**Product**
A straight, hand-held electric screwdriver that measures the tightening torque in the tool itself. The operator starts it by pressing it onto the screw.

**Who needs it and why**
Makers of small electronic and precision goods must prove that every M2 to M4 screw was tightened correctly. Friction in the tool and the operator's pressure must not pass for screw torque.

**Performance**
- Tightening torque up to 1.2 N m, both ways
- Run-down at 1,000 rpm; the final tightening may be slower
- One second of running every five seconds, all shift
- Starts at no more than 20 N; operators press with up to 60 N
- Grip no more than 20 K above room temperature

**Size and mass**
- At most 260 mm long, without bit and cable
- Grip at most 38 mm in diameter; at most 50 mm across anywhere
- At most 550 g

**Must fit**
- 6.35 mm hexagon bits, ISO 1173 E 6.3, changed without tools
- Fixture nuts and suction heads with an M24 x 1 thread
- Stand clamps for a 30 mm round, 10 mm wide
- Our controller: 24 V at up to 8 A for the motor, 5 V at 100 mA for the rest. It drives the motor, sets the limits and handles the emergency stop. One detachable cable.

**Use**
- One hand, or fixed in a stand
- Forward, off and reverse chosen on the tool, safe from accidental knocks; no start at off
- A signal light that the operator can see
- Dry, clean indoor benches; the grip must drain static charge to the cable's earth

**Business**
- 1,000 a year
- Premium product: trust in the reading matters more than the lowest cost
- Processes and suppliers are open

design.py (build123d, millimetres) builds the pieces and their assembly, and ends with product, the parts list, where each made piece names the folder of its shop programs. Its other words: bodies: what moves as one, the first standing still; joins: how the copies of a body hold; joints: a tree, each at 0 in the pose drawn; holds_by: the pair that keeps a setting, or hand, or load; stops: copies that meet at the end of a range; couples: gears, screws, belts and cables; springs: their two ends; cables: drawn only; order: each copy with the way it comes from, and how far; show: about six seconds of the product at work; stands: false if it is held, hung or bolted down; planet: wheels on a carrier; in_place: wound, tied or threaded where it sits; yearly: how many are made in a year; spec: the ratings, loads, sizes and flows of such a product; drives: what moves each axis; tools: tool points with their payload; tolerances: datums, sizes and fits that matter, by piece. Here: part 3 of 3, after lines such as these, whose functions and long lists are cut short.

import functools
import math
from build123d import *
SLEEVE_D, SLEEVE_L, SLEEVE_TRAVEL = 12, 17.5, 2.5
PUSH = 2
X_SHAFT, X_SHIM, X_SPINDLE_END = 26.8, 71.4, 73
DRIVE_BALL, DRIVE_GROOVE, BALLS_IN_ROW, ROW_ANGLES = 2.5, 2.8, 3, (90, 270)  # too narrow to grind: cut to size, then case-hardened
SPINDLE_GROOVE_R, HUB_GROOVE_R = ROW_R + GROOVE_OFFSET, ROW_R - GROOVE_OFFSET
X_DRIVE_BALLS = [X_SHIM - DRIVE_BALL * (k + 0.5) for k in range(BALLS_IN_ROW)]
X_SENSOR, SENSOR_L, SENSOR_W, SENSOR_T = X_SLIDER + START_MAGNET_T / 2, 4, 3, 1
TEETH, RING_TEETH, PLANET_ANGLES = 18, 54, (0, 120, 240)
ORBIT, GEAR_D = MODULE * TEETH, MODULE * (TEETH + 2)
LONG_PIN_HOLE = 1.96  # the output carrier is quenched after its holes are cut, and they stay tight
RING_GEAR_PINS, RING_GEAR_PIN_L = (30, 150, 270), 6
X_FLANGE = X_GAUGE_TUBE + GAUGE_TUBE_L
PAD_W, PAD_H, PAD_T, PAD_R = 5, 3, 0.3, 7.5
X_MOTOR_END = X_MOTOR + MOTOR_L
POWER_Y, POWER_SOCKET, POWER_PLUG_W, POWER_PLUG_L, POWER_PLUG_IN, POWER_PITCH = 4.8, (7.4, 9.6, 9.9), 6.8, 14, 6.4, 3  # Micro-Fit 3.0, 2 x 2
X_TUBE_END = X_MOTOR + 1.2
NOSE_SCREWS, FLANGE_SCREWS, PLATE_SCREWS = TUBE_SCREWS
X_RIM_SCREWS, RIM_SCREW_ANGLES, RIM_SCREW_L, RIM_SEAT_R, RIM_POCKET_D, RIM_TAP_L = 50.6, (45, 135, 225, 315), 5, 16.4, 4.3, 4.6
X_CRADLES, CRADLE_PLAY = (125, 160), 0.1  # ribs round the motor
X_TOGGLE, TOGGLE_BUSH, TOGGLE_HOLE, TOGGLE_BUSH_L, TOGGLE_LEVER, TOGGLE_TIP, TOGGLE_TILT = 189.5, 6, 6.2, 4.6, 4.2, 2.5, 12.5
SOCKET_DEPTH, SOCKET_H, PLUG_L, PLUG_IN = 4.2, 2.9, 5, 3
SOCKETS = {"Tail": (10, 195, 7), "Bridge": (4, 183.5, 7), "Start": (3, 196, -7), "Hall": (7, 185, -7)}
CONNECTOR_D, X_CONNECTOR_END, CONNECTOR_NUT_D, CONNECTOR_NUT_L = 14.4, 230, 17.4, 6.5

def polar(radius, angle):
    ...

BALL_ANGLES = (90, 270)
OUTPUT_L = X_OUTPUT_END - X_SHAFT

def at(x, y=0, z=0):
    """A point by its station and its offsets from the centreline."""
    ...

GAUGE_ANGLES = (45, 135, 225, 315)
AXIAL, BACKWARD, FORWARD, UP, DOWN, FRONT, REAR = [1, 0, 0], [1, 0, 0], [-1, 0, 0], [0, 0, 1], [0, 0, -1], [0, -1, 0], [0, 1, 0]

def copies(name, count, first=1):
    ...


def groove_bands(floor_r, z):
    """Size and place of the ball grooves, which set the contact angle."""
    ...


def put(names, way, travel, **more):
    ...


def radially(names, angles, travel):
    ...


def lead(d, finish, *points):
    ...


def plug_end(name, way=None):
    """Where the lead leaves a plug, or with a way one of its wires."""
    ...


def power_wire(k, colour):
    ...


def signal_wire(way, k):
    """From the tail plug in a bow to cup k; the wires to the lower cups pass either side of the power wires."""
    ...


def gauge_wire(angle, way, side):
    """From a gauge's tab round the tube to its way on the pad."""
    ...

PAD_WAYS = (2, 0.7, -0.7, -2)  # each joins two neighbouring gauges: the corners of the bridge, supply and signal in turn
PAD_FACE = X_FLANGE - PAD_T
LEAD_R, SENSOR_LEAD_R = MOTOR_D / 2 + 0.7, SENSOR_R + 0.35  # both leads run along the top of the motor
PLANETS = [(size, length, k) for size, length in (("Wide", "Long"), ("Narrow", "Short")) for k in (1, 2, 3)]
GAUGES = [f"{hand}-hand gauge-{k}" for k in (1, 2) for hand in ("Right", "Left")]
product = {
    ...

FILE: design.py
    # Supply rails, both from the controller through the tail connector:
    #   24 V, 8 A peak: three phases from the controller's bridge, on the 10 A contacts and 0.5 mm2 PTFE wire. The controller brakes
    #   by shorting them, and its emergency stop, time-out and broken-bridge alarm remove this rail.
    #   5 V, 100 mA, by the tail harness to J1: board (45 mA with gauge bridge and lamp), Hall sensors (15 mA), start sensor (4 mA).
    # Motor: phases and frame earth by the power plug. The frame earths plate, tube and nose, and through the rim screws the plating.
    # Hall sensors and the motor's thermal switch: seven-core lead to J4; 192 counts a spindle turn.
    # Gauges: two wires each to the terminal pad, shielded four-core lead to J2, amplifier U1.
    # Start sensor: three-core lead to J3. It pulls FWD or REV low through the thermal switch and the toggle, so that nothing starts
    #   with the toggle at OFF, a hot motor or a broken wire. Toggle and lamp: on the board.
    # Tail harness, soldered on the bench, one wire to a cup: four to the power plug, and ten to J1 (+5V, GND, torque, its reference,
    #   FWD, REV, lamp or data, three Hall signals).
    # The controller limits and fuses both rails; the tool carries no mains and no cell.
    "cables": [
        *[power_wire(k, f"{colour} plastic") for k, colour in enumerate(("green", "red", "white", "black"))],
        *[signal_wire(way, k) for way, k in enumerate((8, 9, 7, 6, 5, 0, 4, 1, 3, 2))],
        lead(1.6, "grey plastic", (at(X_MOTOR_END, 8, -5.5), AXIAL), (plug_end("Hall"), FRONT)),
        *[gauge_wire(angle + 8 * side, PAD_WAYS[(k + (side > 0)) % 4], side) for k, angle in enumerate(GAUGE_ANGLES) for side in (-1, 1)],
        # The gauge lead makes a slack turn round the sleeve.
        lead(1.2, "grey plastic", (at(PAD_FACE - 0.6, 0, PAD_R + 1.2), FRONT),
             *[(at(PAD_FACE - back, *polar(9.5, a)), [0, *polar(1, a + 90)]) for a, back in ((180, 2), (270, 4), (360, 5.5))],
             (at(X_FLANGE, 0, LEAD_R), AXIAL), (at(X_MOTOR_END - 4, 0, LEAD_R), AXIAL), (at(X_MOTOR_END + 3, 6, 10.5), [0.9, 0.3, -0.3]), (plug_end("Bridge"), FRONT)),
        lead(0.6, "yellow plastic", (at(X_SENSOR + SENSOR_L / 2, 0, SENSOR_LEAD_R), AXIAL), (at(X_TUBE_END, 0, SENSOR_LEAD_R), AXIAL),
             (at(X_CRADLES[0] - 3, 0, LEAD_R + 1.1), AXIAL), (at(X_CRADLES[1] + 1, 0, LEAD_R + 1.1), AXIAL),
             *[(at(x, *polar(LEAD_R + 1.3, a)), [0.5, *polar(1, a - 90)]) for x, a in ((X_MOTOR_END - 8, 50), (X_MOTOR_END - 1, -10))],
             (at(X_TOGGLE, 9, -7), AXIAL), (plug_end("Start"), FRONT)),
    ],
    "order": [
        *[{"group": f"{size.lower()} planet {k}", "steps": [{"put": [f"{size} planet-{k}"]}, put(f"{length} bush-{k}", BACKWARD, 8)]} for size, length, k in PLANETS],
        {"group": "first stage", "steps": [{"put": ["First carrier-1"]}, put(copies("Short pin", 3), BACKWARD, 10), put("Sun-1", FORWARD, 10)]},
        {"group": "slider", "steps": [{"put": ["Magnet slider-1"]}, put("Start magnet-1", FORWARD, 5)]},
        {"group": "second stage", "steps": [{"put": ["Output carrier-1"]}, put(copies("Long pin", 3), BACKWARD, 10), put("@slider", FORWARD, 45)]},
        {"group": "chuck", "steps": [
            {"put": ["Spindle-1"]},
            *radially(copies("Locking ball", 2), BALL_ANGLES, 8),
            put("Bit sleeve-1", FORWARD, 20),
            put("Sleeve spring-1", FORWARD, 12),
            put("Snap ring-1", FORWARD, 4),
            put("Return spring-1", BACKWARD, 60)]},
        {"group": "transducer", "steps": [
            {"put": ["Sensing sleeve-1"]},
            put("Ring gear-1", FORWARD, 6),
            *radially(copies("Ring gear pin", 3), RING_GEAR_PINS, 8),
            *radially(GAUGES, GAUGE_ANGLES, 15),
            {"put": ["Terminal pad-1"], "path": [[-2, 0, 0], [0, 0, 15]]}]},
        {"group": "gear case", "steps": [
            {"put": ["Mounting tube-1"]},
            put("Start sensor-1", UP, 5),
            put("@transducer", FORWARD, 60),
            *radially(copies("Tube screw", 3, 4), FLANGE_SCREWS[1], 8)]},
        {"group": "motor", "steps": [
            {"put": ["Motor stator-1", "Motor rotor-1", "Motor socket-1"]},
            put("Motor plate-1", FORWARD, 30),
            put(copies("Motor screw", 2), FORWARD, 30),
            put("Pinion-1", FORWARD, 6)]},
        # From the drive balls on, the nose stands tip down: each planet goes onto its pin in the open, and the ring comes over them last.
        {"group": "drive", "steps": [
            {"put": ["Nose-1"]},
            put(["Bearing outer ring-1", "Bearing inner ring-1"], BACKWARD, 30),
            put(["Outer spacer-1", "Inner spacer-1"], BACKWARD, 25),
            put(["Bearing outer ring-2", "Bearing inner ring-2"], BACKWARD, 15),
            put("Bearing ring-1", BACKWARD, 10),
            put("@second stage", BACKWARD, 40),
            put(["Thrust bearing housing washer-1", "Thrust bearing balls-1", "Thrust bearing shaft washer-1"], FORWARD, 30),
            put("Thrust nut-1", FORWARD, 25),
            put("@chuck", FORWARD, 70),
            put("Stop ring-1", FORWARD, 15),
            *[put(copies("Drive ball", 2, k), BACKWARD, 20) for k in (1, 3, 5)],
            put("Shim-1", BACKWARD, 15),
            put("Spindle circlip-1", BACKWARD, 15),
            put("Cross pin-1", REAR, 20),
            *[put(f"@wide planet {k}", BACKWARD, 8) for k in (1, 2, 3)],
            put("Thrust washer-1", BACKWARD, 5),
            put("@first stage", BACKWARD, 10),
            *[put(f"@narrow planet {k}", BACKWARD, 6) for k in (1, 2, 3)],
            put("Thrust washer-2", BACKWARD, 5),
            put("@gear case", BACKWARD, 45),
            *radially(copies("Tube screw", 3), NOSE_SCREWS[1], 8),
            put("@motor", BACKWARD, 35),
            *radially(copies("Tube screw", 3, 7), PLATE_SCREWS[1], 8)]},

        {"group": "electrics", "steps": [
            {"put": ["Board-1"]},
            put([f"{name} socket-1" for name in SOCKETS], REAR, 5),
            put(["Toggle bush-1", "Toggle case-1", "Toggle lever-1"], FRONT, 8),
            put(["Start plug-1", "Hall plug-1"], REAR, 5)]},
        {"put": ["Lower shell-1"]},
        put("Lens-1", UP, 15),
        put("@electrics", UP, 25),
        put("@drive", UP, 25),
        *radially(copies("Rim screw", 2, 3), RIM_SCREW_ANGLES[2:], 8),
        {"put": ["Power plug-1"], "path": [[POWER_PLUG_IN + 0.3, 0, 0], [0, 0, 20]]},
        {"put": ["Bridge plug-1", "Tail plug-1"], "path": [[0, PLUG_IN + 0.5, 0], [0, 0, 10]]},
        put(["Connector body-1", "Connector contacts-1"], UP, 15),
        {"group": "cover", "steps": [{"put": ["Upper shell-1"]}, {"put": ["Tie-1"], "in_place": "tied"}]},
        put("@cover", UP, 25),
        *radially(copies("Rim screw", 2), RIM_SCREW_ANGLES[:2], 8),
        put(copies("Shell screw", 2), DOWN, 25),
        put("Connector nut-1", BACKWARD, 18),
        put("Switch plate-1", FRONT, 12),
        put("Toggle nut-1", FRONT, 12),
    ],
    "show": [
        {"move": {"push start": PUSH}, "seconds": 0.5},
        {"move": {"spindle": -90}, "seconds": 0.6, "steady": True},
        {"move": {"spindle": -1170}, "seconds": 1.3, "steady": True},
        {"move": {"spindle": -1200}, "seconds": 0.4},
        {"light": True, "seconds": 0.4},
        {"move": {"push start": 0}, "seconds": 0.4},
        {"move": {"direction": 2 * TOGGLE_TILT}, "seconds": 0.3},
        {"move": {"push start": PUSH}, "seconds": 0.4},
        {"move": {"spindle": 0}, "seconds": 1.2, "steady": True},
        {"move": {"push start": 0, "direction": TOGGLE_TILT}, "seconds": 0.4},
        {"move": {"bit release": SLEEVE_TRAVEL}, "seconds": 0.4},
        {"move": {"bit release": 0, "direction": 0}, "seconds": 0.3},
    ],
    "stands": False,
    "tolerances": {  # the pin holes and the ball grooves, as they come from the quench
        "Output carrier": {"features": [
            *[{"at": [*polar(ORBIT, a), OUTPUT_L - 1], "d": LONG_PIN_HOLE, "size": [-0.005, 0.02]} for a in PLANET_ANGLES],
            *groove_bands(HUB_GROOVE_R + DRIVE_GROOVE / 2, X_DRIVE_BALLS[-1] - X_SHAFT)]},
        "Spindle": {"features": groove_bands(SPINDLE_GROOVE_R - DRIVE_GROOVE / 2, X_DRIVE_BALLS[-1])}},
    "spec": {
        "grams": 450,
        "size": [X_CONNECTOR_END, None, None],
        "volts": 24,
        "watts": 75,
        "mates": [["Nose-1", "M24x1"]],
        "loads": [{"on": "Spindle-1", "newtons": 60, "way": AXIAL, "at": at(0)}, {"joint": "spindle", "newton_metres": 1.2}],
    },
}
